# Brief: sport canard for four-cell pilots

## Who and why
Club pilots who have outgrown their trainer want a quick airplane with a fighter's outline. They fly alone from mown grass and come in a small car.

## Product
A radio-controlled electric canard airplane with a pusher propeller, sold built and ready for setting up.

## Targets
- Volume: 1,500 a year.
- Span at most 1,250 mm, length at most 700 mm, mass ready to fly at most 1,250 g.
- Apart for the car, no piece longer than 800 mm. Rigged at the field with one hand tool at most.
- Drive: 14.8 V, 400 W. At least 5 minutes of mixed flying.
- One person starts and lands it, with no runway and no launching aid. The propeller must not turn near the hand.
- The propeller stays off level ground with the nose up to 5° high.
- Loads: 5 g in flight, 35 m/s, landing shocks of 10 g.
- Stable in pitch and yaw with the electronic stabiliser switched off.
- Control surfaces go from neutral to full throw within 0.1 s, so that the stabiliser can work.
- Damp grass, and air up to 35 °C.

## Must fit
- The pilot's own four-cell packs: 2,200 mAh, 105 × 35 mm, 33 to 35 mm high, XT60 plug. They are changed without tools.
- 2.4 GHz radio gear with three-pin plugs at 2.54 mm.

## Shop and suppliers
We and our regular suppliers machine, cast, press and weld metal, lay up composites, print, form and mould plastics and foams, cut sheet and wood, extrude, finish surfaces and assemble electronics.

# The design

## What the field asks of it

I size everything for the full 1.25 kg.

- **Pull-out:** 1.25 × 9.81 × 5 = 61 N, so 31 N a wing.
- **Speed:** ½ × 1.225 × 35² = 750 Pa.
- **Landing:** 1.25 × 9.81 × 10 = 123 N.
- **Drive:** 400 / 14.8 = 27 A.
- **Energy:** 14.8 × 2.2 = 32.6 Wh. Using 80% in 5 minutes allows 312 W on average.

## Layout

| Question | Chosen | Loses, and why |
|---|---|---|
| Getting away | Throw by a grip under the balance point | Wheels need a strip. The body is 65 mm wide between the strakes, too wide to hold. |
| Yaw | Two winglets, two ventral fins | A top fin would not keep the propeller off the ground. |
| Pitch and roll | Elevator ahead, elevons behind | Elevons alone pitch on a 116 mm lever; the elevator adds one of 210 mm. |
| Wing | Two panels on a spar | In one piece it is 972 mm wide, over the 800 limit. |
| Propeller | 184 mm, direct drive | A geared 230 mm one needs fins 23 mm deeper. |
| Body | Foam shells round a plywood frame | Bare foam gives screws, motor and battery nothing firm to pull on. |

The result is 1,120 mm in span and 604 mm long.

## Balance with the motor at the back

The motor and propeller sit far behind the wing's lift, so the battery goes forward (stations 118 to 223, in mm behind the nose tip) and a turned steel weight sits inside the nose cone: 11.3 cm³ × 7.85 = 89 g. The balance point comes to about station 307, and the neutral point is estimated at 320. That is 8% of a 160 mm mean chord, still to be flown. The grip's finger hollows are at 303, and the foam between them is 10 to 14 mm thick.

## A wing that comes off

The spar is an 8 × 6 mm carbon tube, 700 mm long, in a sleeve through the body. Its section modulus is 34 mm³. With the lift centred about 200 mm outboard of the sleeve, the stress is 31 × 200 / 34 = 180 MPa, modest for carbon tube. Beyond 350 mm out the foam works alone.

A pointed 4 mm pin enters first and lines up the lug and the servo plug. One M3 screw a side then holds the panel. Winglets push in on sprung tongues.

## Keeping the propeller off the ground

The thrust line is 104 mm above the fins' heels and the blade's radius is 92, which leaves 12 mm. The propeller is 80 mm behind the heels, so it clears up to atan(12/80) = 8°. At rest the airplane kneels 9° nose down on four nylon skids.

The flight controller holds the motor for 0.5 s after it feels the throw. At 8 m/s that is 4 m from the hand.

## Three surfaces, one linkage

Each surface has a 13 g servo (0.2 N·m, 60° in 0.12 s), a 10 mm arm, a wire pushrod and a 15 mm horn or lever. This gears down by 1.5, to 0.3 N·m peak and 0.15 rated.

- **Elevon:** 310 mm long, chord 29 to 20 mm. With a hinge coefficient of 0.2 it needs 0.2 × 750 × 0.0076 × 0.0245 = 0.028 N·m.
- **Elevator:** 0.2 × 750 × 0.0058 × 0.022 = 0.019 N·m, through a 4 mm aluminium torque rod.

Full elevon throw uses 32° of servo travel: 32 / 500 = 0.064 s.

## The motor

At 1,400 rpm a volt it gives 6.8 mN·m an ampere, so 27 A makes 0.18 N·m; a burst of 36 A makes 0.24. At 18,000 rpm the shaft delivers 0.18 × 1,885 = 340 W.

Between the 40 mm stator and the 46 mm outside there are 3 mm a side: 0.4 gap, 1.1 magnet, 1.5 steel can. The can needs the largest share because it carries the flux from pole to pole; I estimate 1.6 T there against a limit of 1.7, still to be measured.

The 5 mm shaft runs in two 685 bearings. A split collet holds the propeller. The motor stands on a 15 mm drum and two side stays, on a cross mount screwed to a 4 mm firewall. Two side ribs run from the firewall to the front former, so thrust and battery loads enter the foam spread along the body, not at one place.

## Pieces, materials and processes

| Pieces | Material | Process, and what it asks |
|---|---|---|
| Shells, hatch, wings, covers, elevons, winglets | foam | Moulded; trailing edges 3.2 mm thick, wing cavities open at the chord plane |
| Canopy | PETG | Vacuum-formed from 1 mm sheet |
| Nose cone and ring, tip sockets and plates, servo and belly frames and hatches | ABS | Injection-moulded; drafted, thin even walls except in the tip plates |
| Foreplane, elevators | ABS | Sawn from extruded profile; constant section |
| Skids, horns, lever, wing lugs, winglet tongues | PA6 | Injection-moulded |
| Propeller | PA6-GF30 | Injection-moulded, parted along the blades |
| Formers, trays, ribs, keel, firewall, hatch frame | plywood | Laser-cut, 2 to 4 mm; tabs and slots locate them without tooling |
| Motor base, bell, bearing tube, collet, drive washer, spinner | aluminium 6061-T6 | Turned; some then milled |
| Cross mount, motor supports, prop washer | aluminium 6061-T6 | Laser-cut |
| Torque rod; motor drum | aluminium 6061-T6; 6063-T6 | Sawn from bar; from extruded profile |
| Nose weight; rotor can | 11SMnPb30; S235 | Turned |
| Motor shaft; pushrods | steel C45 | Turned, hardened and ground; bent wire |
| Flight controller | FR4 | Two-layer board |

At 1,500 a year, moulds pay for the small repeated plastic pieces. Plywood outlines need no tool.

Bought: servos, 40 A speed controller, receiver, stator, magnets, bearings, carbon tubes and rods, hinges, clevises, connectors, screws.

## Leads and cooling air

Battery current runs along the floor in 14 AWG wire to the speed controller on a belly hatch. Three phase leads pass a grommet in the firewall. They have 85 mm of length over a 32 mm distance, so the hatch can come down 60 mm and the plugs be pulled. Each elevon's lead joins at a plug in the wing root. Air enters under the battery and leaves through the cheeks beside the firewall.

## Building and mending

1. Build the foreplane with keel, servo and rod, then the plywood frame round the radio tray.
2. Screw the belly hatch with the speed controller into the lower shell, fit the frame and motor, lay and plug the leads, and close the upper shell.
3. Add skids and nose; slide on the wings and push in the winglets.
4. Fit the propeller, then the battery.

The battery is under a magnetic hatch. One M3 screw frees the nose and bares the elevator servo. Each elevon servo comes out on its own hatch, but its lead ends in a plug bonded into the wing root, so a new servo has to be spliced in.

## Check against the brief

- **Span, length:** met, 1,120 and 604 mm.
- **Mass:** estimated at 1,000 g, or about 1,140 g if the foam comes out as dense as 0.15 g/cm³; to be weighed.
- **Longest piece apart:** met, the 700 mm spar. **One tool:** met, a 2.5 mm key.
- **14.8 V, 400 W:** to be tested; sized for 27 A, with a 40 A controller.
- **5 minutes:** to be tested; it allows 312 W on average.
- **Start and landing by one person; propeller away from the hand:** to be tested. At 8 m/s the full weight asks for a lift coefficient of 12.3 / (39 × 0.16) = 2.0, about twice what these sections give, so it sinks until the motor has sped it up. That drop must be worked out before release, and the delay, the weight or the wing changed if it exceeds the height of the hand.
- **Propeller clearance:** met on firm ground, 8° against 5°. With 12 mm under it when level, it can still touch longer grass.
- **5 g, 35 m/s:** the spar has margin; the foam outboard of it is to be load-tested. 35 m/s isn't shown yet: flutter of the elevons has to be worked out, then flown.
- **10 g landing:** to be tested. Two heels share 123 N over about 540 mm², 0.23 MPa on the foam. One heel alone gets 0.46 MPa, and the foam's grade must be chosen to bear it.
- **Stability:** to be tested. Yaw stability is modest, estimated at 0.024 a radian at 20 m/s.
- **0.1 s throw:** 0.064 s unloaded; to be tested in flight.
- **Damp grass, 35 °C:** to be tested.
- **Packs:** met, up to 35 mm high, without tools; there are 36.5 mm between pad and hatch frame.
- **Radio gear:** met, a 2.4 GHz receiver and five three-pin sockets at 2.54 mm.
- **1,500 a year:** the processes suit it; capacity is to be confirmed.

These weak spots stay open: 89 g of dead weight in the nose; no fuse, since one would cut the controls with the motor, so only pulling the plug isolates the battery (a fuse would need a separate supply for the controls); and a wing tip that touches at about 8° of roll on the ground.

design.py (build123d, millimetres) builds the pieces and their assembly, and ends with product, the parts list, where each made piece names the folder of its shop programs. Its other words: bodies: what moves as one, the first standing still; joins: how the copies of a body hold; joints: a tree, each at 0 in the pose drawn; loops: pins that close a linkage; cables: drawn only; order: each copy with the way it comes from, and how far; show: about six seconds of the product at work; yearly: how many are made in a year; spec: the ratings, loads, sizes and flows of such a product; drives: what moves each axis; balances: it walks, flies, swims or balances. Part 1 of 3:

FILE: design.py
"""An electric canard pusher of 1,120 mm span, in moulded foam round a plywood frame."""

import math
from bisect import bisect
from functools import cache
from itertools import accumulate

from build123d import *

# x is to starboard, z is up from the floor, and y is minus the station, the distance aft of the nose tip.
# It is drawn level, as it flies, with the heels of its two ventral fins on the floor.

# ---- Datums
WING_Z = 96  # chord plane of the wing
AXIS_Z = 104  # nose, foreplane hinge and thrust line
PLY, THICK_PLY, PLAY, BOND = 2, 3, 0.3, 0.1  # plywood, the play of a tab in its slot, and the glue line round a bonded pin
FAR, BELOW = 200, 26  # how far a cutter reaches past the work, and under the wing

# ---- Fuselage: station, half width, top, bottom, fullness, widest line, half width and rise of the cheeks
NOSE_S, TAIL_S = 36, 500
HULL = [(NOSE_S, 21, 125, 83, 2, AXIS_Z, 12, 10),
        (60, 24.5, 128.5, 79, 2.3, AXIS_Z, 12, 10),
        (90, 27.5, 132, 75.5, 2.8, AXIS_Z, 12, 10),
        (128, 29.5, 135, 73, 3.3, AXIS_Z, 12, 10),
        (168, 31.5, 136.5, 72, 3.6, WING_Z, 12, 10),
        (210, 32.5, 137, 72, 3.7, WING_Z, 14, 10),
        (290, 32.5, 137, 72, 3.7, WING_Z, 23, 13),
        (345, 32.5, 137, 72, 3.5, WING_Z, 33, 18),
        (390, 32, 137, 72, 3.1, WING_Z, 42, 24),
        (445, 31, 136.5, 73, 2.7, WING_Z, 47, 28),
        (TAIL_S, 29, 136, 74, 2.4, WING_Z, 45, 30)]
SEAM_RAMP = (128, 168)  # where the seam of the shells drops from the nose axis to the wing
JOINT_S, JOINT_GAP = 94, 0.3  # the seam at which the nose slides off
SHELL_WALL, NOSE_WALL, FORMER_INSET = 5, 4, 3.6
HATCH_S, HATCH_Z, HATCH_GAP = (128, 355), 124, 0.5
HATCH_GROOVES, HATCH_GROOVE = (342, 350), (32, 1.5, 0.7)  # stations; length, width and depth of the finger grooves behind the canopy
HATCH_FRAME = [(20.3, 129), (22, 160), (23.4, 195), (23.4, 353)]  # half width, station
HATCH_TONGUE, HATCH_LEDGE_S, MAGNET_AT, MAGNET_D = (12, 119), 338, (13, 346), 6
INLET = [(3, 118), (5, 134), (11, 156)]  # cooling inlet in the belly
BELLY_S, BELLY_HALF, BELLY_Z, BELLY_T = (398, 486), 16.5, 77, 1.5  # hatch that carries the speed controller
BELLY_SCREWS = [(x, -station) for x in (11.5, -11.5) for station in (BELLY_S[0] + 4, BELLY_S[1] - 4)]
CANOPY = [(141, 0), (144.5, 9.5), (153, 17), (162, 21), (179, 25), (196, 27), (230, 28), (298, 28), (318, 26), (327, 21.5), (332, 14.5), (335, 0)]  # station, half width
CANOPY_SINK = [(141, 15), (190, 9), (250, 3.5), (300, 7), (335, 12)]  # its sections are circles whose centres lie so far under the sill
SILL_Z, CANOPY_T = 138, 0.8
NOSE_L, NOSE_R, NOSE_TIP_R, OGIVE_R = 32, 19.8, 8, 64
CONE_WALL, RING_T = 1.2, 1.6
WEIGHT = [(0, 16.4), (5, 16.4), (16, 12.2)]  # distance ahead of the nose ring, radius; it sets the balance point
NOSE_SCREW_S, NOSE_SCREW_DROP, NOSE_SCREW_WAY = 39.5, 8, 6.4  # the M3 screw that holds the nose goes in from starboard
CHEEK, RING_KEY = (2.2, 9, 11), (1.6, 20, 7)  # on the nose ring: thickness, width or outer radius, and length

# ---- Underside: z, leading edge, trailing edge, thickness, thickness of the trailing edge
# With the winglets, the two ventral fins make it point into the wind (Cn beta 0.024 a radian at 20 m/s). They keep the propeller 12 mm off the ground, and clear in a flare of 8 degrees.
FIN_X, FIN = 31, [(90, 380, 499.8, 14, 5.6), (60, 410, 499.3, 10.5, 5.5), (0, 457, 498.2, 4.5, 5.4)]
GRIP = [(76, 224, 356, 18, 8), (50, 248, 350, 15, 7.5), (20, 268, 344, 12, 7)]  # the launch grip under the balance point
BALANCE_S, FINGER_R, FINGER_WAIST = 303, 14, (7, 4.5)  # a hollow in each flank of the grip; half its waist at the top and at the bottom
HEEL_S, KNEEL = 496, 9  # at rest it kneels on the grip and the fins, with the elevon horns and the propeller off the ground
SKID_L, SKID_W, SKID_T, SKID_RAMP, SKID_PEGS = 44, 7, 2.5, 30, 24
SKID_HEEL = SKID_L / 2 - SKID_T * math.tan(math.radians(SKID_RAMP))
SKIDS = [(FIN_X, SKID_HEEL), (-FIN_X, SKID_HEEL), (0, 175), (0, 220)]  # x, and how far ahead of the heels

# ---- Plywood frame and equipment
FRONT_S, MIDDLE_S, REAR_S, FIREWALL_S, FIREWALL_T = 108, 272, 392, 490, 4
TRAY_Z, TRAY_HALF, TRAY_TABS, TAB_W = 80.5, 19.5, 9, 7
RADIO_Z, RADIO_S, RADIO_TAB = 90, (282, 353), (297, 321)
SIDE_X, SIDE_Z = 23, (84, 108)  # the side ribs run from the front former to the firewall
FORE_BEAM, FORE_TAB, AFT_BEAM, AFT_TAB = (89, SIDE_Z[1]), (99, 107), (SIDE_Z[0], 104), (85, 90)  # their heights in the middle and front former, the rear former and the firewall
BATTERY, BATTERY_S, TAPE_T = (35, 105, 33), 118, 1  # 4S 2200 mAh pack; there is room for one 35 high
PAD, PAD_S, BUMPER = (30, 65, 3), 150, (30, 32)  # both halves of the hook-and-loop pad; the bumper covers the end of the pack
STRAP_S, STRAP_W, STRAP_T = 175, 20, 1.5
XT60, XT60_S = (15.6, 8.2), 261  # the plugged pair lies on the tray behind the battery
BATTERY_Z, XT60_Z = TRAY_Z + PLY + PAD[2], TRAY_Z + PLY + XT60[1] / 2
BALANCE_AT = (-11, 233)
ESC, ESC_S, ESC_Z = (26, 55, 11), 407, BELLY_Z + TAPE_T
BULLET_PITCH, BULLET_S, BULLET_L, PHASE_PITCH, PHASE_Z = 7, 457, 11, 3.6, 84.5
GROMMET = (16, 8)  # passes a bullet plug beside two leads
BOARD, BOARD_CORNER, BOARD_T, BOARD_S, BOARD_HOLES, SPACER_H = 38, 3, 1.6, 303, 30.5, 5  # 30.5 mm flight controller pattern
BOARD_Z = RADIO_Z + PLY + SPACER_H
PIN_PITCH = 2.54  # three-pin servo plug
SOCKETS = [(k * 2 * PIN_PITCH, -6) for k in range(-2, 3)]  # left elevon, elevator, receiver, speed controller, right elevon
SOCKET_FLOOR, PLUG_H = 2.5, 14
RECEIVER, RECEIVER_S = (14, 26, 7), 326
ANTENNA_D, ANTENNA_L = 2, 31
LEVEL_ANTENNA, UPRIGHT_ANTENNA = (SIDE_X - ANTENNA_D / 2, 308, 106), (-21, REAR_S - ANTENNA_D / 2, 115)  # x, station and z where their leads enter

# ---- Wing: x, leading edge, trailing edge, thickness
TIP_X = 486
WING = [(26, 169, 480, 38), (33, 184, 480, 31), (40, 196, 479, 26.5), (47, 208, 470, 24), (57, 222, 458, 22.5), (72, 240, 454, 21.5), (106, 269, 453.5, 19.5),
        (140, 297, 453, 18), (157, 310.5, 453, 17.6), (174, 317.5, 453, 17.3), (200, 321, 452, 16.8), (TIP_X, 353.5, 440.5, 11)]
CAMBER, SKIN = 0.008, 3.5
TRAILING_EDGE = 3.2  # foam fills no thinner edge
SPAR_S, SPAR_Z, SPAR_D, SPAR_L, SLEEVE_D, SLEEVE_L = 360, 97, 8, 700, 10, 68
PIN_S, PIN_D, PIN_X, PIN_POINT = 280, 4, (5, 59), 1.3  # it enters first and lines up the lug and the plug
LUG_S, LUG_W, LUG_T, LUG_X, WING_SCREW_X = 337, 14, 4, (9, 59), 15
LUG_RAMP = (3, 1.5, 0.8)  # its lead-in: length, rise below and above
RIB_X, RIB_S = 45, (252, 372)
LEAD_S, LEAD_WAY = 381, (10, 6)  # passes the root plug
ROOT_SOCKET_X, ROOT_PLUG_X = (21, 39), (33, 42, 54)  # they mate as the wing slides home
COVER = [(20, 234), (50, 240), (168, 329), (458, 360), (458, 406), (240, 411), (20, 411)]  # underside cover
BAYS = [[(63, 256), (108, 290), (108, 351.5), (63, 351.5)],  # lightening bays
        [(112, 293), (166, 333), (166, 351.5), (112, 351.5)],
        [(170, 334), (280, 345.5), (280, 351.5), (170, 351.5)],
        [(52, 368.5), (108, 368.5), (108, 406), (52, 406)],
        [(112, 368.5), (180, 368.5), (180, 406), (112, 406)],
        [(184, 368.5), (253, 368.5), (253, 406), (184, 406)],
        [(300, 368.5), (375, 368.5), (375, 403), (300, 403)],
        [(379, 368.5), (453, 368.5), (453, 400), (379, 400)]]
ELEVON_X, ELEVON_S, ELEVON_L, ELEVON_SWEEP, ELEVON_GAP = 171, 424.5, 310.5, 0.65, 0.8
ELEVON_THROW, ELEVON_BEVEL = 20, 22
HINGES, HINGE_D, HINGE_L = (16, 150, 280), 3, 11  # along the elevon
HORN_AT, HORN_PAD = 115, (16, 13, 3)  # near the middle of its air load, so that the elevon twists little

# ---- Winglet: run along it, leading edge, trailing edge, thickness
WINGLET = [(0, *WING[-1][1:]), (4, 356, 440.5, 10.7), (9.5, 360.5, 441, 10), (65, 385, 451.5, 8), (129.5, 413, 464, 5.6), (143.5, 419.5, 467, 5),
           (154.5, 428.5, 469, 4.4), (159.5, 439, 470, 3.8), (161.5, 449, 470.5, 3.2)]
CANT, WINGLET_BEND = 65, 10
TONGUE_S, TONGUE_W, TONGUE_T, TONGUE_L, LEG_W, LEG_RUN = 390, 34, 3, 22, 24, 30
SOCKET_L, SOCKET_WALL, SOCKET_DRAFT, SOCKET_SLOT = 17, 1.6, 0.55, (TONGUE_T + 0.55, TONGUE_W + 0.7)
BARB, BARB_RAMP, CRUSH_Y, CRUSH_W, CRUSH = 0.8, 1.2, 10, 1.2, 0.04
KEY_Y, KEY_T, KEY_DEPTH = 4.5, 1.6, 5  # a web ahead of the socket's middle stops the other side's winglet

# ---- Foreplane
CANARD_S, CANARD_CHORD, CANARD_HALF, TIP_PLATE_T = 84, 36, 168, 4.5
ELEVATOR_S, ELEVATOR_X, ELEVATOR_THROW, ROD_D = 97, 34, 15, 4
CANARD_T, INCIDENCE, CANARD_SPAR, CANARD_SPAR_D, CANARD_ROOT, TIP_HOLE = 5.2, 2.5, 7, 3, 20, 3.2
RIB_FRONT_S, RIB_TABS, RIB_NOTCH = 80.5, [(89, 94), (114, 119)], (103, 97, 111)
KEEL_HALF, KEEL_WAIST_S, KEEL_Z, KEEL_TABS = 15.2, 75, (84, 124), [(85, 91), (117, 123)]
BUSH, SNUG = (5.5, 6, 9.5, 0.75), 0.02  # flanged plain bearing 4 x 5.5 x 6, and the glue line of what sets the incidence

# ---- Servo linkage, alike for all three surfaces; x = 0 is the plane of the servo arm, y = z = 0 the hinge
SERVO, SERVO_TOP, SERVO_TAB, SERVO_MID, SERVO_SCREWS = (22, 23, 12), -6, (-12, -10), 5.5, 28  # 13 g micro servo, screws 28 apart
LINK, SERVO_DROP, ARM, HORN, BLADE_T = 32, 1.5, 10, 15, 1.6
WIRE_D, Z_BEND_R, Z_OFFSET, Z_TAIL, CLEVIS_L, CLEVIS_THREAD = 2, 2.2, 3, 5.5, 15, 6
ROD_L = math.hypot(LINK, HORN - ARM - SERVO_DROP)
ROD_SLOPE = math.degrees(math.atan2(HORN - ARM - SERVO_DROP, LINK))
NOSE_ARM_X = 12
SERVO_FRAME, SERVO_FRAME_T, SERVO_HATCH_T, SERVO_BOSSES = (-32, 7, 20.5), 2.5, 1.2, [(-24, y * 15.5) for y in (1, -1)]
BOSS_D, BOSS_H, PILOT_R = 5, 4, (0.9, 0.82)  # for a 2.2 tapping screw, which enters at the wide end

# ---- Drive; z runs aft from the face of the motor base
MOTOR_S, MOTOR_R = 511, 23
DRUM_D, DRUM_L = 30, 15
MOUNT_T, DRUM_WALL, DRUM_PORT_R = 2, 1.2, 2.9
MOTOR_HOLES = [(d / 2 * math.cos(math.radians(a)), d / 2 * math.sin(math.radians(a))) for d, a in ((25, 45), (19, 135), (25, 225), (19, 315))]  # M3, 19 and 25 apart
MOUNT_HOLES = [(x * 26, y * 9) for x in (1, -1) for y in (1, -1)]
SUPPORT_X, SUPPORT_T, SUPPORT_FLAT, SUPPORT_PAD, SUPPORT_SCREW_Z, SUPPORT_END = 24, 6, 16, 4.5, 2.8, 6
BASE_FLOOR, BASE_L, TUBE_D, TUBE_L, STATOR_Z, STATOR_L, STATOR_D = 5.5, 11.5, 14, 41, 19, 8, 40  # inside
BASE_VENTS, BELL_VENTS = (18, 4, 18, (45, 90, 135, 225, 315)), (16, 6, 22, (30, 90, 150, 210, 270, 330))  # radius, width, arc, angles
LEAD_EXIT, LEAD_D = (17.5, 5, 26, (270,)), 3.5  # 14 AWG silicone wire
BEARING = (5, 11, 5)  # 685ZZ
CAN_Z, CAN_BORE = (12, 38), 43  # the can's wall carries the flux from pole to pole
POLES, TEETH, MAGNET, COMB_H = 14, 12, (7, 1.1, 9), 2
MAGNET_END = STATOR_Z + (STATOR_L + MAGNET[2]) / 2
COMB_Z, COMB_SLOT = MAGNET_END - COMB_H, MAGNET[0] + 0.1  # the bell's spigot ends in a comb that spaces the magnets and stops them
SHAFT_D, SHAFT_Z, SHIM_T, CLIP_T, SHAFT_FLAT, SET_SCREW_Z = 5, (-3, 66), 0.5, 0.7, 2.1, 48.4
HUB_R, COLLAR_Z, DRIVER_Z, PROP_Z, WASHER_T, SPINNER_TIP = 9.5, (46, 51), (53, 61), (61, 69), 1.5, 93
COLLET_Z, COLLET_R, COLLET_TAPER, COLLET_SLIT, STUD_D, STUD_PITCH, STUD_END = (51.5, 60), 5.5, 8, 0.8, 8, 1.25, 79.5  # M8 stud
SPINNER_THREAD, SPINNER_DRILL, TOMMY_Z, TOMMY_D = 10.5, 6.8, 87.5, 3
PROP_PITCH, PROP_BORE, BLADE_EDGE, BLADE_SECTIONS = 127, STUD_D + 0.1, 0.85, 16
BLADE = [(7, 9, 3), (16, 12.5, 2.6), (25, 16, 2.1), (34, 18, 1.7), (52, 18, 1.2), (70, 14.5, 0.7), (84, 9.5, 0.4), (92, 4, 0.2)]  # radius, chord, thickness over the edge's

# Turned profiles: radius, z, and the radius of the arc that leads there
BASE_OUT = [(16.8, 0), (22.5, 8), (22.5, BASE_L)]
BASE_IN = [(21.2, BASE_L), (21.2, 8.6), (18.7, BASE_FLOOR), (TUBE_D / 2 + 0.3, BASE_FLOOR), (TUBE_D / 2, BASE_FLOOR - 0.3), (TUBE_D / 2, 0)]
TUBE_OUT = [(6.7, 0), (TUBE_D / 2 - 0.02, 0.6), (TUBE_D / 2 - 0.02, BASE_FLOOR), (7.8, BASE_FLOOR), (7.8, STATOR_Z), (TUBE_D / 2 - 0.02, STATOR_Z),
            (TUBE_D / 2 - 0.02, TUBE_L - 0.4), (6.6, TUBE_L)]
TUBE_BORE = 9.5
SEAT_R = BEARING[1] / 2 - 0.004  # K7
TUBE_SEAT = [(SEAT_R + 0.3, 0), (SEAT_R, 0.3), (SEAT_R, BEARING[2]), (TUBE_BORE / 2, BEARING[2])]
BELL_OUT = [(CAN_BORE / 2 - 0.4, COMB_Z), (CAN_BORE / 2 - 0.02, COMB_Z + 0.6), (CAN_BORE / 2 - 0.02, CAN_Z[1]), (MOTOR_R, CAN_Z[1]), (MOTOR_R, 39.5), (14, COLLAR_Z[0], 14),
            (HUB_R, COLLAR_Z[0]), (HUB_R, COLLAR_Z[1] - 0.5), (HUB_R - 0.5, COLLAR_Z[1])]
CUP_R = 20.5  # the bell's bore clears the stator by more than the magnets do
BELL_IN = [(CUP_R, COMB_Z), (CUP_R, 39.5), (19, TUBE_L + SHIM_T), (SHAFT_D / 2, TUBE_L + SHIM_T)]
SPINNER_OUT = [(HUB_R, PROP_Z[1] + WASHER_T), (HUB_R, 74.5), (2.4, 91.7, 32), (0, SPINNER_TIP, 2.9)]


# ---------------------------------------------------------------- places

def across(station):
    """A plane square to the fuselage: x to starboard, y up, z aft."""
    return Plane((0, -station, 0), x_dir=(1, 0, 0), z_dir=(0, -1, 0))


def lengthwise(x):
    """An upright plane along the fuselage: x is the station, y up, z to port."""
    return Plane((x, 0, 0), x_dir=(0, -1, 0), z_dir=(-1, 0, 0))


def port(place, own="x"):
    """The same place on the port side, for a piece that is symmetric along that axis of its own."""
    plane = Plane(place)
    origin, x, z = (Vector(-v.X, v.Y, v.Z) for v in (plane.origin, plane.x_dir, plane.z_dir))
    return Location(Plane(origin, x_dir=-x if own == "x" else x, z_dir=-z if own == "z" else z))


def pair(place, own="x"):
    return [place, port(place, own)]


MOTOR = Location(across(MOTOR_S)) * Pos(0, AXIS_Z)
CANARD = Pos(0, -ELEVATOR_S, AXIS_Z) * Rot(INCIDENCE, 0, 0)
HINGE = Pos(ELEVON_X, -ELEVON_S, WING_Z) * Rot(0, 0, ELEVON_SWEEP)
WING_LINK, NOSE_LINK = HINGE * Pos(HORN_AT + Z_OFFSET, 0, 0), Pos(NOSE_ARM_X, -ELEVATOR_S, AXIS_Z)
SERVO_AXIS = Pos(0, LINK, -SERVO_DROP)
PUSHROD = SERVO_AXIS * Pos(0, 0, -ARM) * Rot(ROD_SLOPE, 0, 0)
CLEVIS = PUSHROD * Pos(-Z_OFFSET, -ROD_L, 0)
SERVO_BAY = WING_LINK * SERVO_AXIS * Pos(0, SERVO_MID, -SERVO[2] / 2)
WING_TIP = Pos(TIP_X, -TONGUE_S, WING_Z)
GROUND = Pos(0, -HEEL_S, 0) * Rot(KNEEL, 0, 0)  # the plane of the four skids
STANDING, HANGING = (Align.CENTER, Align.CENTER, Align.MIN), (Align.CENTER, Align.CENTER, Align.MAX)
OUTBOARD = Rot(0, 90, 0)  # turns a screw or nut so that its z points to starboard


def linked(place, own="x"):
    """A place in the linkage of the right elevon, the left elevon and the elevator."""
    return [*pair(WING_LINK * place, own), NOSE_LINK * place]


# ---------------------------------------------------------------- plain shapes

def block(x0, x1, s0, s1, z0, z1):
    return Solid.make_box(x1 - x0, s1 - s0, z1 - z0, Plane((x0, -s1, z0)))


def spanwise(d, x0, x1, station, z):
    return Solid.make_cylinder(d / 2, x1 - x0, Plane((x0, -station, z), z_dir=(1, 0, 0)))


def upright(d, x, station, z0, z1):
    return Solid.make_cylinder(d / 2, z1 - z0, Plane((x, -station, z0)))


def outline(points, corner=0):
    with BuildSketch() as sketch:
        with BuildLine():
            Polyline(*points, close=True)
        make_face()
        if corner:
            fillet(sketch.vertices(), corner)
    return sketch.sketch


def tangent_bar(a, a_radius, b, b_radius):
    """Two circles and the tangents between them."""
    a, b = Vector(*a), Vector(*b)
    along = (b - a).normalized()
    angle = math.degrees(math.acos((a_radius - b_radius) / (b - a).length))
    left, right = along.rotate(Axis.Z, angle), along.rotate(Axis.Z, -angle)
    with BuildSketch() as sketch:
        with BuildLine():
            ThreePointArc(a + left * a_radius, a - along * a_radius, a + right * a_radius)
            Line(a + right * a_radius, b + right * b_radius)
            ThreePointArc(b + right * b_radius, b + along * b_radius, b + left * b_radius)
            Line(b + left * b_radius, a + left * a_radius)
        make_face()
    return sketch.sketch


def plan(points, corner=0):
    """An outline seen from above, through (x, station)."""
    return outline([(x, -station) for x, station in points], corner)


def both_sides(points):
    return [*points, *((-x, y) for x, y in reversed(points))]


def raised(shape, z0, z1):
    with BuildPart() as part:
        extrude(Pos(0, 0, z0) * shape, amount=z1 - z0, dir=(0, 0, 1))
    return part.part


def half_section(profile):
    """The face in XZ of a turned profile that runs anticlockwise."""
    with BuildSketch(Plane.XZ) as sketch:
        with BuildLine():
            for a, b in zip(profile, [*profile[1:], profile[0]]):
                if len(b) == 3:
                    RadiusArc(a[:2], b[:2], -b[2])
                else:
                    Line(a[:2], b)
        make_face()
    return sketch.sketch


def turned(profile):
    with BuildPart() as part:
        revolve(half_section(profile), Axis.Z)
    return part.part


def ring(bore, outside, length):
    return turned([(bore / 2, 0), (outside / 2, 0), (outside / 2, length), (bore / 2, length)])


def eased(rows, at):
    """The row at that value of the first column, on curves that pass through the rows and never overshoot them."""
    steps = [b[0] - a[0] for a, b in zip(rows, rows[1:])]
    rates = [[(v - u) / h for u, v in zip(a, b)] for a, b, h in zip(rows, rows[1:], steps)]
    slopes = [rates[0], *([2 * p * q / (p + q) if p * q > 0 else 0 for p, q in zip(a, b)] for a, b in zip(rates, rates[1:])), rates[-1]]
    k = min(max(bisect([row[0] for row in rows], at) - 1, 0), len(steps) - 1)
    h, t = steps[k], (at - rows[k][0]) / steps[k]
    return [(1 + 2 * t) * (1 - t) ** 2 * a + t * (1 - t) ** 2 * h * p + t * t * (3 - 2 * t) * b + t * t * (t - 1) * h * q
            for a, b, p, q in zip(rows[k], rows[k + 1], slopes[k], slopes[k + 1])]


def spaced(rows, count):
    """Rows at even steps along the surface, for a fair loft."""
    fine = [eased(rows, rows[0][0] + (rows[-1][0] - rows[0][0]) * k / 1000) for k in range(1001)]
    run = [0, *accumulate(math.hypot(b[0] - a[0], (abs(b[1] - a[1]) + abs(b[2] - a[2])) / 2) for a, b in zip(fine, fine[1:]))]
    return [fine[min(bisect(run, run[-1] * k / count), 1000) if k else 0] for k in range(count + 1)]


def foil_half(u, thick, edge):
    """Half the thickness of a NACA four-digit section with a blunt trailing edge, at the share u of its chord."""
    return 5 * thick * (0.2969 * math.sqrt(u) - 0.126 * u - 0.3516 * u ** 2 + 0.2843 * u ** 3 - 0.1036 * u ** 4) + edge / 2 * u


def foil_point(u, side, chord, thick, camber=CAMBER, edge=TRAILING_EDGE):
    return u * chord, side * foil_half(u, thick, edge) + 4 * camber * chord * u * (1 - u)


def foil_wire(place, *sizes):
    """A wing section, from the trailing edge round the nose and back; place turns (aft, up) into a point."""
    points = [place(*foil_point(1 - math.cos(math.pi * k / 24), math.copysign(1, k), *sizes)) for k in range(-12, 13)]
    return Wire([Edge.make_spline(points, parameters=list(range(len(points)))), Edge.make_line(points[-1], points[0])])


# ---------------------------------------------------------------- fuselage

def hull_wire(row, inset=0):
    """A section of the fuselage in XY: the deck and the two cheeks, blended."""
    _, half, top, bottom, fullness, mid, cheek, rise = row
    points = []
    for angle in range(-90, 270, 5):
        c, s = math.cos(math.radians(angle)), math.sin(math.radians(angle))
        ovals = ((half, top - mid if s > 0 else mid - bottom, fullness), (cheek, rise if s > 0 else min(rise, mid - bottom - 3), 2.8))
        radii = [(abs(c / (a - inset)) ** n + abs(s / (b - inset)) ** n) ** (-1 / n) for a, b, n in ovals]
        r = sum(v ** 32 for v in radii) ** (1 / 32)
        points.append(Vector(r * c, mid + r * s))
    return Wire([Edge.make_spline(points, periodic=True, parameters=list(range(len(points) + 1)))])


def hull_face(station, inset):
    return Face(hull_wire(eased(HULL, station), inset))


@cache
def hull(inset=0):
    """The outside of the fuselage, or the room inside it, which runs out at both ends."""
    past = 1 if inset else 0
    stations = [NOSE_S - past + (TAIL_S - NOSE_S + 2 * past) * k / 29 for k in range(30)]
    return Solid.make_loft([across(s) * hull_wire(eased(HULL, s), inset) for s in stations])


@cache
def below_seam():
    side = [(0, -FAR), (TAIL_S + FAR, -FAR), (TAIL_S + FAR, WING_Z), (SEAM_RAMP[1], WING_Z), (SEAM_RAMP[0], AXIS_Z), (0, AXIS_Z)]
    with BuildPart() as part:
        extrude(lengthwise(0) * outline(side), amount=FAR, both=True)
    return part.part


def canard_foil(play=0):
    """The whole section of the foreplane in YZ, about the torque rod."""
    return Face(foil_wire(lambda aft, up: Vector(0, ELEVATOR_S - CANARD_S + play - aft, up), CANARD_CHORD + 2 * play, CANARD_T + 2 * play, 0, 1))


@cache
def foreplane_way():
    """The slot through which the foreplane and its torque rod leave the fuselage; it widens toward the rear, so that the nose slides off."""
    half = CANARD_T / 2 + 0.65
    with BuildPart() as part:
        with BuildSketch(Plane.YZ):
            add(Plane.YZ.to_local_coords(canard_foil(PLAY)), rotation=INCIDENCE)
            Rectangle(FAR, FAR, align=(Align.MIN, Align.CENTER), mode=Mode.INTERSECT)
            Rectangle(CANARD_SPAR - 1, 2 * half, align=(Align.MIN, Align.CENTER))
            Circle(half)
        extrude(amount=40, both=True)
    return Pos(0, -ELEVATOR_S, AXIS_Z) * part.part


@cache
def body():
    """The fuselage behind the nose."""
    return hull() & block(-FAR, FAR, JOINT_S, TAIL_S + FAR, -FAR, FAR)


def blade(x, rows):
    """A fin that grows down out of the belly, to the top of its skid."""
    with BuildPart() as part:
        add(Solid.make_loft([foil_wire(lambda aft, out: Vector(x + out, -le - aft, z), te - le, thick, 0, edge) for z, le, te, thick, edge in rows]))
        split(bisect_by=Plane(GROUND).offset(SKID_T), keep=Keep.TOP)
    return part.part


def skid_pegs():
    return [Solid.make_cone(1.6, 0.7, 2.5, Plane((0, y * SKID_PEGS / 2, SKID_T))) for y in (1, -1)]


@cache
def underside():
    """The two ventral fins and the launch grip, with its finger hollows and the holes for the skids' pegs."""
    with BuildPart() as part:
        add([blade(FIN_X, FIN), blade(-FIN_X, FIN), blade(0, GRIP)])
        for side in (1, -1):
            loft([Pos(side * (waist + FINGER_R), -BALANCE_S, z) * Face(Wire.make_circle(FINGER_R)) for waist, z in zip(FINGER_WAIST, (GRIP[0][0] + 1, GRIP[-1][0]))], mode=Mode.SUBTRACT)
        add([GROUND * Pos(x, y) * peg for x, y in SKIDS for peg in skid_pegs()], mode=Mode.SUBTRACT)
    return part.part.solids()


def fore_beam():
    """The side rib ahead of the middle former: station and z."""
    (low, high), front = FORE_BEAM, FRONT_S + PLY
    return outline([(front, low + 5), (front + 60, low), (MIDDLE_S + PLY, low), (MIDDLE_S + PLY, high), (front, high)])


def tray_bed():
    front = FRONT_S + PLY
    return plan(both_sides([(BATTERY[0] / 2, front), (TRAY_HALF, front + 30), (TRAY_HALF, MIDDLE_S)]))


@cache
def shell_hollows():
    """What the cores form in the two shells: the bay, the seats of the frame and the ways through the seam."""
    with BuildPart() as bay:
        add(hull(SHELL_WALL))
        add(block(-FAR, FAR, HATCH_TONGUE[1] - 2, HATCH_S[0] + 1, HATCH_Z + PLAY, FAR), mode=Mode.SUBTRACT)  # header over the hatch's tongue
        add(block(-FAR, FAR, HATCH_LEDGE_S, HATCH_S[1] + 5, HATCH_Z - 8, FAR), mode=Mode.SUBTRACT)  # ledge for the magnets
        for x in (SIDE_X - 2, -SIDE_X - 12):  # beds of the side ribs, over the roots of the fins
            add(block(x, x + 14, REAR_S + 4, FIREWALL_S - 2, 0, SIDE_Z[0]), mode=Mode.SUBTRACT)
    seats = [across(s) * raised(hull_face(s, FORMER_INSET), 0, PLY) for s in (FRONT_S, MIDDLE_S, REAR_S)]
    seats.append(across(FIREWALL_S) * raised(hull_face(TAIL_S, FORMER_INSET), 0, TAIL_S - FIREWALL_S + 2))
    seats += [lengthwise(0) * raised(fore_beam(), -SIDE_X - PLY, SIDE_X + PLY), raised(tray_bed(), TRAY_Z, WING_Z - 1)]
    ways = [foreplane_way(), spanwise(PIN_D + PLAY, -52, 52, PIN_S, WING_Z), lug_way(-52, 52, PLAY), lead_way(-52, 52), spar_way(SLEEVE_D, -52, 52)]
    return [bay.part, *seats, *ways]


def spar_way(d, x0, x1):
    """A round seat that opens straight to the chord plane."""
    with BuildPart() as part:
        add(spanwise(d, x0, x1, SPAR_S, SPAR_Z))
        add(block(x0, x1, SPAR_S - d / 2, SPAR_S + d / 2, WING_Z, SPAR_Z))
    return part.part


def lug_way(x0, x1, play=0):
    return block(x0, x1, LUG_S - LUG_W / 2 - play, LUG_S + LUG_W / 2 + play, WING_Z - LUG_T - play, WING_Z)


def lead_way(x0, x1):
    return block(x0, x1, LEAD_S - LEAD_WAY[0] / 2, LEAD_S + LEAD_WAY[0] / 2, WING_Z - LEAD_WAY[1] / 2, WING_Z + LEAD_WAY[1] / 2)


def belly_plan(inset=0):
    return window(inset - BELLY_HALF, BELLY_HALF - inset, inset - BELLY_S[1], -BELLY_S[0] - inset)


def belly_openings():
    """The cooling inlet, the belly's hatchway and the ways to the wing screws."""
    below = BELLY_Z - 12
    return [raised(plan(both_sides(INLET), 2), below, TRAY_Z - 1), raised(belly_plan(), below, TRAY_Z + 3),
            *(upright(9, x, LUG_S, below, TRAY_Z) for x in (WING_SCREW_X, -WING_SCREW_X))]


def deck_openings():
    """The hatchway, with the step and the pockets for its magnets."""
    half, ledge, above = HATCH_FRAME[-1][0] + 0.5, HATCH_Z - PLY, SILL_Z + 20
    return [block(-50, 50, *HATCH_S, HATCH_Z, above), block(-half, half, HATCH_LEDGE_S - 1, HATCH_S[1], ledge, above),
            *(upright(MAGNET_D, x, MAGNET_AT[1], ledge - PLY, above) for x in (MAGNET_AT[0], -MAGNET_AT[0]))]


def make_lower_shell():
    with BuildPart() as part:
        add(body())
        add(below_seam(), mode=Mode.INTERSECT)
        add(underside())
        for hollow in (*shell_hollows(), *belly_openings()):
            add(hollow, mode=Mode.SUBTRACT)
    return part.part


def make_upper_shell():
    with BuildPart() as part:
        add(body())
        add(below_seam(), mode=Mode.SUBTRACT)
        for hollow in (*shell_hollows(), *deck_openings()):
            add(hollow, mode=Mode.SUBTRACT)
    return part.part


@cache
def nose_bay():
    """The room in the nose, which ends in the seat of the nose ring."""
    with BuildPart() as part:
        add(hull(NOSE_WALL))
        add(block(-FAR, FAR, NOSE_S + RING_SPIGOT, FRONT_S, -FAR, FAR), mode=Mode.INTERSECT)
        add(Solid.make_cylinder(RING_BAY + BOND, RING_SPIGOT + 2, Plane((0, 1 - NOSE_S, AXIS_Z), z_dir=(0, -1, 0))))
    return part.part


def nose_notches():
    """In the front edge of the nose shell: the way to the nose screw, and the seat of the ring's key."""
    with BuildSketch() as way:
        with Locations((NOSE_SCREW_S - 5, AXIS_Z - NOSE_SCREW_DROP)):
            SlotCenterToCenter(10, NOSE_SCREW_WAY)
    half = RING_KEY[0] / 2 + BOND
    return [lengthwise(30) * raised(way.sketch, 0, 20), block(-half, half, NOSE_L, NOSE_L + RING_KEY[2] + PLAY, AXIS_Z - 30, AXIS_Z - 10)]


def make_nose_shell():
    """It slides off forward and bares the elevator servo and its linkage."""
    with BuildPart() as part:
        add(hull())
        add(block(-FAR, FAR, 0, JOINT_S - JOINT_GAP, -FAR, FAR), mode=Mode.INTERSECT)
        for hollow in (nose_bay(), foreplane_way(), *nose_notches()):
            add(hollow, mode=Mode.SUBTRACT)
    return part.part


def make_belly_frame():
    """Bonded into the hatchway; the hatch bears on its underside."""
    with BuildPart() as part:
        with BuildSketch():
            add(belly_plan(BOND))
            add(window(-ESC[0] / 2 - 1, ESC[0] / 2 + 1, 7.5 - BELLY_S[1], -BELLY_S[0] - 7.5, 1), mode=Mode.SUBTRACT)
        extrude(amount=SERVO_FRAME_T)
        with BuildSketch(Plane.XY.offset(SERVO_FRAME_T)):
            with Locations(*BELLY_SCREWS):
                Circle(BOSS_D / 2)
        extrude(amount=BOSS_H, taper=1)
        with Locations(*BELLY_SCREWS):
            Cone(*PILOT_R, SERVO_FRAME_T + BOSS_H, align=STANDING, mode=Mode.SUBTRACT)
    return part.part


def make_belly_hatch():
    """It comes down 60 mm with the speed controller, on the slack of its leads, so that the motor's plugs can be pulled."""
    with BuildPart() as part:
        with BuildSketch():
            add(belly_plan(PLAY))
            with Locations(*BELLY_SCREWS):
                Circle(1.3, mode=Mode.SUBTRACT)
        extrude(amount=-BELLY_T)
    return part.part


@cache
def bubble(inset=0):
    """The canopy as a solid that runs on under the sill, or the room in it."""
    rows = [(s, math.hypot(w, sink), sink) for s, w in CANOPY for sink in eased(CANOPY_SINK, s)[1:]]
    (s0, r0, k0), (s1, r1, k1) = rows[0], rows[-1]
    middle, shrink = (s0 + s1) / 2, 1 - inset / (s1 - s0)
    rows = spaced([(s0 - 5, r0 - 5.5, k0), *rows, (s1 + 1.5, r1 - 5.5, k1)], 60)

    def hoop(s, r, sink):
        points = [Vector(0, -middle - (s - middle) * shrink, SILL_Z - sink) + Vector(0, 0, inset - r).rotate(Axis.Y, angle) for angle in range(0, 360, 20)]
        return Wire([Edge.make_spline(points, periodic=True, parameters=list(range(len(points) + 1)))])
    return Solid.make_loft([hoop(*row) for row in rows])


def canopy_plan(wider, longer):
    """The canopy's outline, grown by so much at its sides and at its ends."""
    (front, _), (rear, _), widest = CANOPY[0], CANOPY[-1], max(w for _, w in CANOPY)
    half = [(w * (1 + wider / widest), -(s + longer * (2 * s - front - rear) / (rear - front))) for s, w in CANOPY]
    return Face(Wire([Edge.make_spline([Vector(*p) for p in (half[0], *((-x, y) for x, y in half[1:-1]), *half[:0:-1])], periodic=True)]))


def cockpit():
    return canopy_plan(-9, -10.5)


@cache
def hatch_blank():
    with BuildPart() as part:
        add(hull())
        loft([Pos(0, 0, HATCH_Z - 1) * canopy_plan(1.8, 6), Pos(0, 0, SILL_Z) * canopy_plan(0.4, 0.4)], ruled=True)  # the sill
        add(block(-50, 50, HATCH_S[0] + HATCH_GAP, HATCH_S[1] - HATCH_GAP, HATCH_Z, FAR), mode=Mode.INTERSECT)
        loft([Pos(0, 0, SILL_Z) * canopy_plan(-1.1, -1.6), Pos(0, 0, SILL_Z + 3) * canopy_plan(-3.2, -6.5)], ruled=True)  # spigot for the canopy
    return part.part


def make_hatch():
    with BuildPart() as part:
        add(hatch_blank())
        add(raised(cockpit(), 0, FAR), mode=Mode.SUBTRACT)
        long, wide, deep = HATCH_GROOVE
        for station in HATCH_GROOVES:
            add(block(-long / 2, long / 2, station - wide / 2, station + wide / 2, HATCH_Z, FAR) - Pos(0, 0, -deep) * hull(), mode=Mode.SUBTRACT)
    return part.part


def make_canopy():
    with BuildPart() as part:
        add(bubble())
        split(bisect_by=Plane.XY.offset(SILL_Z), keep=Keep.TOP)
        add(bubble(CANOPY_T), mode=Mode.SUBTRACT)
    return part.part


def make_hatch_frame():
    (half, tip), front = HATCH_TONGUE, HATCH_FRAME[0][1]
    with BuildPart() as part:
        with BuildSketch():
            add(plan(both_sides([(half - 2, tip), (half, front), *HATCH_FRAME]), 2))
            add(cockpit(), mode=Mode.SUBTRACT)
            with Locations((0, -STRAP_S)):  # room for the battery strap and its overlap
                RectangleRounded(BATTERY[0] + 2 * STRAP_T + 1.4, STRAP_W + 6, 2, mode=Mode.SUBTRACT)
            with Locations(*((x, -MAGNET_AT[1]) for x in (MAGNET_AT[0], -MAGNET_AT[0]))):
                Circle(MAGNET_D / 2 + BOND, mode=Mode.SUBTRACT)
        extrude(amount=PLY)
    return part.part


def nose_body(inset=0):
    """The nose as a solid, with its base on z = 0 and its round tip up."""
    tip, base = Vector(0, NOSE_L - NOSE_TIP_R), Vector(NOSE_R, 0)
    span, reach = (base - tip).length, OGIVE_R - NOSE_TIP_R
    inward = (base - tip).normalized().rotate(Axis.Z, -math.degrees(math.acos((reach ** 2 + span ** 2 - OGIVE_R ** 2) / (2 * reach * span))))
    centre, blend = tip + inward * reach, tip - inward * (NOSE_TIP_R - inset)
    rim = centre.X + math.sqrt((OGIVE_R - inset) ** 2 - centre.Y ** 2)
    return turned([(0, 0), (rim, 0), (blend.X, blend.Y, OGIVE_R - inset), (0, NOSE_L - inset, NOSE_TIP_R - inset)])


def make_nose_cone():
    with BuildPart() as part:
        add(nose_body())
        add(nose_body(CONE_WALL), mode=Mode.SUBTRACT)
    return part.part


RING_L, RING_BAY, RING_SPIGOT = NOSE_S - NOSE_L, HULL[0][1] - NOSE_WALL, 6
RING = [(0, -RING_T), (RING_BAY - 1.3, -RING_T), (RING_BAY - 1.2, -RING_L - RING_SPIGOT), (RING_BAY, -RING_L - RING_SPIGOT), (RING_BAY + 0.1, -RING_T),
        (HULL[0][1] - 1.6, -RING_T), (HULL[0][1] - 1.5, -RING_L), (HULL[0][1], -RING_L), (NOSE_R + 0.3, 0), (18.4, 0), (17.6, 3), (16.6, 3), (16.5, 0), (0, 0)]
NOSE_SCREW_AT = (CHEEK[0], NOSE_SCREW_DROP, NOSE_L - NOSE_SCREW_S)  # in the nose, whose z points forward and whose y points down


def nose_ring_moulding():
    """Its cheek lies against the keel, and its key clocks the nose shell."""
    thick, wide, long = CHEEK
    with BuildPart() as part:
        revolve(half_section(RING), Axis.Z)
        fillet([e for e in part.edges().filter_by(GeomType.CIRCLE) if any(math.dist((e.radius, e.arc_center.Z), RING[k]) < 0.01 for k in (1, 4, 5, 12))], 0.5)
        with BuildSketch(Plane.XY.offset(-RING_L - PLAY)):  # a notch in the spigot passes the screw
            with Locations((RING_BAY - 2, NOSE_SCREW_DROP)):
                Rectangle(12, NOSE_SCREW_WAY)
        extrude(amount=-RING_SPIGOT, taper=-1, mode=Mode.SUBTRACT)
        with BuildSketch(Plane.XY.offset(-1)):
            add(window(0, thick, NOSE_SCREW_DROP - wide / 2, NOSE_SCREW_DROP + wide / 2, 0.4))
        extrude(amount=1 - long, taper=0.55)
        with BuildSketch(Plane.XY.offset(-1)):
            add(window(-RING_KEY[0] / 2, RING_KEY[0] / 2, RING_BAY - 0.6, RING_KEY[1], 0))
        extrude(amount=1 - RING_KEY[2], taper=0.55)
    return part.part


def make_nose_ring():
    with BuildPart() as part:
        add(nose_ring_moulding())
        with Locations(NOSE_SCREW_AT):
            Cylinder(1.7, 2 * CHEEK[0] + 1, rotation=(0, 90, 0), mode=Mode.SUBTRACT)
    return part.part


WEIGHT_OUT = [(WEIGHT[0][1] - 0.5, 0), (WEIGHT[0][1], 0.5), *((r, z) for z, r in WEIGHT[1:])]


def make_nose_weight():
    """The recess of the nose ring centres it, and the cone shuts it in."""
    with BuildPart() as part:
        revolve(half_section([(0, 0), *WEIGHT_OUT, (0, WEIGHT[-1][0])]), Axis.Z)
    return part.part


def make_skid():
    """A runner with ramped ends, which two pegs locate in the foam."""
    with BuildPart() as part:
        with BuildSketch(Plane.XY.offset(SKID_T)):
            SlotOverall(SKID_L, SKID_W, rotation=90)
        extrude(amount=-SKID_T, taper=SKID_RAMP)
        add(skid_pegs())
    return part.part


# ---------------------------------------------------------------- plywood frame

def slots(*spans):
    """Slots for tabs: x from and to, y from and to."""
    with BuildSketch() as sketch:
        for x0, x1, y0, y1 in spans:
            with Locations(((x0 + x1) / 2, (y0 + y1) / 2)):
                Rectangle(abs(x1 - x0) + PLAY, abs(y1 - y0) + PLAY)
    return sketch.sketch


def window(x0, x1, y0, y1, corner=3):
    return outline([(x0, y0), (x1, y0), (x1, y1), (x0, y1)], corner)


TRAY_SLOTS = [(x - TAB_W / 2, x + TAB_W / 2, TRAY_Z, TRAY_Z + PLY) for x in (TRAY_TABS, -TRAY_TABS)]
KEEL_X = (NOSE_ARM_X + SERVO_TAB[0] - THICK_PLY, NOSE_ARM_X + SERVO_TAB[0])


def side_slots(heights, wider=0):
    return [(x * (SIDE_X - wider), x * (SIDE_X + PLY), *heights) for x in (1, -1)]


def make_front_former():
    with BuildPart() as part:
        with BuildSketch():
            add(hull_face(FRONT_S, FORMER_INSET))
            add(slots(*TRAY_SLOTS, *side_slots(FORE_TAB), *((*KEEL_X, *tab) for tab in KEEL_TABS)), mode=Mode.SUBTRACT)
            for x in (1, -1):
                add(slots(*((x * (CANARD_ROOT - THICK_PLY), x * CANARD_ROOT, *tab) for tab in RIB_TABS)), mode=Mode.SUBTRACT)
                add(window(*sorted((x * 8, x * CANARD_ROOT)), *RIB_NOTCH[1:]), mode=Mode.SUBTRACT)
        extrude(amount=PLY)
    return part.part


def make_middle_former():
    with BuildPart() as part:
        with BuildSketch():
            add(hull_face(MIDDLE_S, FORMER_INSET))
            add(window(-FAR, FAR, HATCH_Z - PLY - 1, FAR), mode=Mode.SUBTRACT)
            add(window(-SIDE_X + 4, SIDE_X - 4, TRAY_Z + 2 * PLY, 2 * FAR, 9), mode=Mode.SUBTRACT)
            add(slots(*TRAY_SLOTS, *side_slots(FORE_BEAM)), mode=Mode.SUBTRACT)
        extrude(amount=PLY)
    return part.part


def make_rear_former():
    with BuildPart() as part:
        with BuildSketch():
            add(hull_face(REAR_S, FORMER_INSET))
            add(window(-SIDE_X + 4, SIDE_X - 4, WING_Z - 15, WING_Z + 30, 9), mode=Mode.SUBTRACT)
            add(slots(*side_slots(AFT_BEAM)), mode=Mode.SUBTRACT)
        extrude(amount=PLY)
    return part.part


def make_battery_tray():
    inner, outer, waist = TRAY_TABS - TAB_W / 2, TRAY_TABS + TAB_W / 2, BATTERY[0] / 2
    front, rear, strap = FRONT_S + PLY, MIDDLE_S, (STRAP_S - STRAP_W / 2 - 1, STRAP_S + STRAP_W / 2 + 1)
    side = [(inner, front), (inner, FRONT_S), (outer, FRONT_S), (outer, front), (waist, front), (TRAY_HALF, front + 30), (TRAY_HALF, strap[0]), (waist, strap[0]),
            (waist, strap[1]), (TRAY_HALF, strap[1]), (TRAY_HALF, rear), (outer, rear), (outer, rear + PLY), (inner, rear + PLY), (inner, rear)]
    with BuildPart() as part:
        with BuildSketch():
            add(plan(both_sides(side)))
            with Locations((0, -135), (0, -228)):  # they lighten it and pass the cooling air
                SlotOverall(30, 14, rotation=90, mode=Mode.SUBTRACT)
        extrude(amount=PLY)
    return part.part


BOARD_SCREWS = [(x * BOARD_HOLES / 2, y * BOARD_HOLES / 2) for x in (1, -1) for y in (1, -1)]


def make_radio_tray():
    side = [(SIDE_X, RADIO_S[0]), (SIDE_X, RADIO_TAB[0]), (SIDE_X + PLY, RADIO_TAB[0]), (SIDE_X + PLY, RADIO_TAB[1]), (SIDE_X, RADIO_TAB[1]), (SIDE_X, RADIO_S[1])]
    with BuildPart() as part:
        with BuildSketch():
            add(plan(both_sides(side)))
            add(window(-9, 9, -BOARD_S - 12, 0, 5), mode=Mode.SUBTRACT)  # way of the power leads
            with Locations(*((x, y - BOARD_S) for x, y in BOARD_SCREWS)):
                Circle(1.7, mode=Mode.SUBTRACT)
            with Locations((WING_SCREW_X, -LUG_S), (-WING_SCREW_X, -LUG_S)):  # slotted, so that each wing can be pushed home
                SlotOverall(5, 3.5, mode=Mode.SUBTRACT)
        extrude(amount=PLY)
    return part.part

def make_side_rib():
    """A longeron: the middle and rear formers slide on from its ends to their shoulders, and its tabs tie the front former and the firewall."""
    front, (low, high) = MIDDLE_S + PLY, SIDE_Z
    with BuildPart() as part:
        with BuildSketch():
            add(window(front, REAR_S, low, high, 0))
            add(fore_beam())
            add(window(FRONT_S, FRONT_S + PLY, *FORE_TAB, 0))
            add(outline([(REAR_S, low), (FIREWALL_S, low), (FIREWALL_S, AFT_TAB[1]), (FIREWALL_S - 8, AFT_TAB[1]), (REAR_S + 10, AFT_BEAM[1]), (REAR_S, AFT_BEAM[1])]))
            add(window(FIREWALL_S, FIREWALL_S + FIREWALL_T, *AFT_TAB, 0))
            with Locations((178, sum(FORE_BEAM) / 2), (220, sum(FORE_BEAM) / 2), (412, sum(AFT_BEAM) / 2 - 1.5)):
                SlotOverall(32, 7, mode=Mode.SUBTRACT)
            add(slots((*RADIO_TAB, RADIO_Z, RADIO_Z + PLY), (LUG_S - LUG_W / 2 - PLAY, LUG_S + LUG_W / 2 + PLAY, WING_Z - LUG_T - BOND, WING_Z + BOND)), mode=Mode.SUBTRACT)
            add(window(RADIO_TAB[0] - 4, RADIO_TAB[1] + 3, WING_Z, WING_Z + 7), mode=Mode.SUBTRACT)
            with Locations((PIN_S, WING_Z)):
                Circle((PIN_D + PLAY) / 2, mode=Mode.SUBTRACT)
            with Locations((SPAR_S, SPAR_Z)):
                Circle(SLEEVE_D / 2 + BOND, mode=Mode.SUBTRACT)
            with Locations((LEAD_S, WING_Z)):
                RectangleRounded(*LEAD_WAY, 1.5, mode=Mode.SUBTRACT)
        extrude(amount=PLY)
    return part.part


def make_firewall():
    with BuildPart() as part:
        with BuildSketch():
            add(hull_face(TAIL_S, FORMER_INSET))
            Rectangle(67, 2 * FAR, mode=Mode.INTERSECT)  # the cheeks stay open for the cooling air
            add(slots(*side_slots(AFT_TAB, 0.6)), mode=Mode.SUBTRACT)  # as narrow as the laser cuts in this sheet; their outer flanks place the side ribs
            with Locations((0, AXIS_Z)):
                RectangleRounded(26, 26, 4, mode=Mode.SUBTRACT)  # clears the motor's screws
                with Locations((SUPPORT_X, 0), (-SUPPORT_X, 0)):
                    Circle(3.3, mode=Mode.SUBTRACT)
                with Locations(*MOUNT_HOLES):
                    Circle(2 + BOND, mode=Mode.SUBTRACT)
            with Locations((0, PHASE_Z)):
                SlotOverall(*GROMMET, mode=Mode.SUBTRACT)
            with Locations((0, AXIS_Z + 20.5)):
                SlotOverall(22, 6, mode=Mode.SUBTRACT)
        extrude(amount=FIREWALL_T)
    return part.part


# ---------------------------------------------------------------- wing

@cache
def wing_skin():
    """The right wing from inside the fuselage to the tip, with strake and root fillet."""
    return Solid.make_loft([foil_wire(lambda aft, up: Vector(x, -le - aft, WING_Z + up), te - le, thick) for x, le, te, thick in spaced(WING, 46)])


def rib_outline():
    _, le, te, thick = eased(WING, RIB_X + PLY)
    shares = [(RIB_S[0] + (RIB_S[1] - RIB_S[0]) * k / 2 - le) / (te - le) for k in range(3)]
    top, bottom = ([(le + aft, WING_Z + up - side * (SKIN + 0.2)) for aft, up in (foil_point(u, side, te - le, thick) for u in shares)] for side in (1, -1))
    with BuildSketch() as sketch:
        with BuildLine():
            ThreePointArc(*top)
            ThreePointArc(*bottom)
            Line(top[0], bottom[0])
            Line(top[2], bottom[2])
        make_face()
    return sketch.sketch


@cache
def wing_hollows(side):
    """What opens to the chord plane, in the panel (1) or in its cover (-1)."""
    with BuildPart() as bays:
        add([raised(plan(bay, 2.5), *sorted((WING_Z - side, WING_Z + side * 30))) for bay in BAYS])
        add(Pos(0, 0, -side * SKIN) * wing_skin(), mode=Mode.INTERSECT)
    x0, x1, half = SERVO_FRAME
    servo = SERVO_BAY * block(x0 + 2, x1 - 2, 2 - half, half - 2, -10, SERVO[2] + 0.1)
    ways = [spar_way(SPAR_D + 0.1, 20, SPAR_L / 2 + 0.5), spanwise(PIN_D, 20, PIN_X[1], PIN_S, WING_Z), lead_way(20, ELEVON_X + HORN_AT - SERVO[0])]
    return [*bays.part.solids(), servo, *ways, lengthwise(RIB_X + PLY) * raised(rib_outline(), 0, PLY)]


def socket_seat():
    """Its roof follows the draft of the tip socket, which is bonded to it over its whole length."""
    ends = (-TONGUE_L - 1, 5)
    roof = [(x, SOCKET_WALL + 0.2 + x * math.tan(math.radians(SOCKET_DRAFT))) for x in ends]
    with BuildPart() as part:
        extrude(Plane.XZ * outline([*roof, *((x, -BELOW) for x in reversed(ends))]), amount=TONGUE_W / 2 + SOCKET_WALL + 0.3, both=True)
    return WING_TIP * part.part


@cache
def wing_recesses():
    """What is formed from below in the panel."""
    return [raised(plan(COVER, 4), WING_Z - BELOW, WING_Z), *wing_hollows(1), socket_seat(),
            HINGE * block(-ELEVON_GAP, ELEVON_L + ELEVON_GAP, -ELEVON_GAP / 2, 50, -BELOW, 15)]


def hinge_holes(way):
    """Holes for the hinges, forward (1) or aft (-1) of the hinge line."""
    return [HINGE * Solid.make_cylinder(HINGE_D / 2, HINGE_L + 1, Plane((x, -way, 0), z_dir=(0, way, 0))) for x in HINGES]


@cache
def make_right_wing():
    with BuildPart() as part:
        add(wing_skin())
        for cutter in (hull(), *wing_recesses(), *hinge_holes(1)):
            add(cutter, mode=Mode.SUBTRACT)
    return part.part


def mirrored(piece):
    with BuildPart() as part:
        add(piece)
        mirror(about=Plane.YZ, mode=Mode.REPLACE)
    return part.part


def make_left_wing():
    return mirrored(make_right_wing())


def servo_recess():
    x0, x1, half = SERVO_FRAME
    return SERVO_BAY * block(x0 - 0.1, x1 + 0.1, -half - 0.1, half + 0.1, -10, SERVO_FRAME_T)


@cache
def make_right_wing_cover():
    with BuildPart() as part:
        add(wing_skin())
        add(raised(plan(COVER, 4), WING_Z - BELOW, WING_Z), mode=Mode.INTERSECT)
        for cutter in (hull(), *wing_hollows(-1), lug_way(20, LUG_X[1]), servo_recess()):
            add(cutter, mode=Mode.SUBTRACT)
    return part.part


def make_left_wing_cover():
    return mirrored(make_right_wing_cover())


def make_root_rib():
    with BuildPart() as part:
        with BuildSketch():
            add(rib_outline())
            add(slots((LUG_S - LUG_W / 2, LUG_S + LUG_W / 2, WING_Z - LUG_T, WING_Z)), mode=Mode.SUBTRACT)
            with Locations((PIN_S, WING_Z)):
                Circle(PIN_D / 2 + BOND, mode=Mode.SUBTRACT)
            with Locations((SPAR_S, SPAR_Z)):
                Circle((SPAR_D + PLAY) / 2, mode=Mode.SUBTRACT)
            with Locations(((PIN_S + LUG_S) / 2 - 2, SPAR_Z)):
                SlotOverall(32, 8, mode=Mode.SUBTRACT)
        extrude(amount=PLY)
    return part.part


def make_wing_lug():
    """Its origin is on the underside, at the insert."""
    inner, outer = (x - WING_SCREW_X for x in LUG_X)
    with BuildPart() as part:
        with BuildSketch():
            add(outline([(inner, -4), (inner + 6, -LUG_W / 2), (outer, -LUG_W / 2), (outer, LUG_W / 2), (inner + 6, LUG_W / 2), (inner, 4)], 1.5))
        extrude(amount=LUG_T, taper=1)
        with BuildSketch(Plane.XY.offset(LUG_T)):  # cored to an even wall
            add(window(6, outer - 2, -LUG_W / 2 + 2, LUG_W / 2 - 2, 1.5))
        extrude(amount=2 - LUG_T, taper=2, mode=Mode.SUBTRACT)
        fillet(part.faces().filter_by(Axis.Z).sort_by(Axis.Z)[1].edges(), 0.6)
        Cylinder(2, LUG_T, align=STANDING, mode=Mode.SUBTRACT)  # M3 heat-set insert
        run, below, above = LUG_RAMP
        for z, rise in ((0, below), (LUG_T, -above)):
            extrude(Plane.XZ * outline([(inner + run, z), (inner - run, z + 2 * rise), (inner - run, z - rise), (inner + run, z - rise)]), amount=LUG_W, both=True, mode=Mode.SUBTRACT)
    return part.part


@cache
def elevon_blank():
    """All that lies behind the bevelled nose of the elevon."""
    lean = 15 * math.tan(math.radians(ELEVON_BEVEL))
    side = [(-ELEVON_GAP / 2, 0), (-ELEVON_GAP / 2 - lean, 15), (-50, 15), (-50, -15), (-ELEVON_GAP / 2 - lean, -15)]
    with BuildPart() as part:
        extrude(HINGE * (Plane.YZ * outline(side)), amount=ELEVON_L, dir=Plane(HINGE).x_dir)
        add(wing_skin(), mode=Mode.INTERSECT)
    return part.part


HORN_S = 4  # the pad begins so far behind the hinge


def horn_pocket():
    return HINGE * block(HORN_AT - HORN_PAD[0] / 2, HORN_AT + HORN_PAD[0] / 2, HORN_S, HORN_S + HORN_PAD[1], -10, -0.4)


@cache
def make_right_elevon():
    with BuildPart() as part:
        add(elevon_blank())
        for cutter in (horn_pocket(), *hinge_holes(-1)):
            add(cutter, mode=Mode.SUBTRACT)
    return part.part


def make_left_elevon():
    return mirrored(make_right_elevon())


def winglet_path(run, up=0):
    """x and z from the wing tip of a point so far along the winglet and so far off its chord surface."""
    angle = min(run / WINGLET_BEND, math.radians(CANT))
    straight, c, s = run - angle * WINGLET_BEND, math.cos(angle), math.sin(angle)
    return (WINGLET_BEND - up) * s + straight * c, WINGLET_BEND - (WINGLET_BEND - up) * c + straight * s


@cache
def winglet_skin():
    def place(run, le):
        return lambda aft, up: Vector(TIP_X + winglet_path(run, up)[0], -le - aft, WING_Z + winglet_path(run, up)[1])
    return Solid.make_loft([foil_wire(place(run, le), te - le, thick) for run, le, te, thick in spaced(WINGLET, 70)])


def under_winglet(run, depth=None, start=0):
    """In XZ, what lies under the winglet's chord surface up to that run: a layer of that depth, or everything."""
    bend = WINGLET_BEND * math.radians(CANT)
    with BuildSketch(Plane.XZ) as sketch:
        with BuildLine():
            for up in (0, -depth) if depth else (0,):
                ThreePointArc(*(winglet_path(r, up) for r in (0, bend / 2, bend)))
                Line(winglet_path(bend, up), winglet_path(run, up))
            x, z = winglet_path(run)
            if depth:
                Polyline((x, z), (winglet_path(run, -depth)[0], z), winglet_path(run, -depth))
                Line((0, 0), (0, -depth))
            else:
                Polyline((x, z), (x + 3 * TONGUE_T, z), (x + 3 * TONGUE_T, -BELOW), (start, -BELOW), (start, 0), (0, 0))
        make_face()
    return sketch.sketch


def leg_pocket():
    with BuildPart() as part:
        extrude(under_winglet(LEG_RUN, start=-2), amount=LEG_W / 2, both=True)
    return WING_TIP * part.part


@cache
def make_right_winglet():
    with BuildPart() as part:
        add(winglet_skin())
        add(leg_pocket(), mode=Mode.SUBTRACT)
    return part.part


def make_left_winglet():
    return mirrored(make_right_winglet())


def socket_draft(depth):
    return depth * math.tan(math.radians(SOCKET_DRAFT))


@cache
def make_winglet_tongue():
    """The right one. A sprung arm at each edge clicks behind the socket and draws it in; its barb is ramped both ways, so that a pull of 10 to 20 N frees the winglet."""
    half, catch = TONGUE_W / 2, SOCKET_SLOT[1] / 2 - socket_draft(SOCKET_L)
    foot = (catch + CRUSH - half) * BARB_RAMP / BARB - SOCKET_L
    side = [(0, half), (foot, half), (foot - BARB_RAMP, half + BARB), (foot - BARB_RAMP - 0.5, half + BARB), (-TONGUE_L, half - BARB), (-TONGUE_L, half - 2.4), (-5, half - 2.4),
            (-5, half - 4.4), (-TONGUE_L + 1, half - 4.4), (-TONGUE_L, half - 5.4)]
    rib = [(-depth, SOCKET_SLOT[0] / 2 - socket_draft(depth) + CRUSH) for depth in (0.5, SOCKET_L)] + [(-SOCKET_L - 2, TONGUE_T / 2 - 0.1)]
    with BuildPart() as part:
        with BuildSketch():
            add(outline([*side, *((x, -y) for x, y in reversed(side))]))
            with Locations((-TONGUE_L, KEY_Y)):
                SlotOverall(2 * (TONGUE_L - KEY_DEPTH + 1.5), KEY_T + 0.8, mode=Mode.SUBTRACT)
            with Locations((-5, half - 3.4), (-5, 3.4 - half)):  # round roots of the arms
                Circle(1, mode=Mode.SUBTRACT)
        extrude(amount=-TONGUE_T)
        for y in (CRUSH_Y, -CRUSH_Y):  # crush ribs take up the play in the socket
            extrude(Pos(0, y, -TONGUE_T / 2) * (Plane.XZ * outline([*rib, *((x, -z) for x, z in reversed(rib))])), amount=CRUSH_W / 2, both=True)
        extrude(under_winglet(LEG_RUN, TONGUE_T), amount=LEG_W / 2, both=True)
    return part.part


def make_left_winglet_tongue():
    return mirrored(make_winglet_tongue())
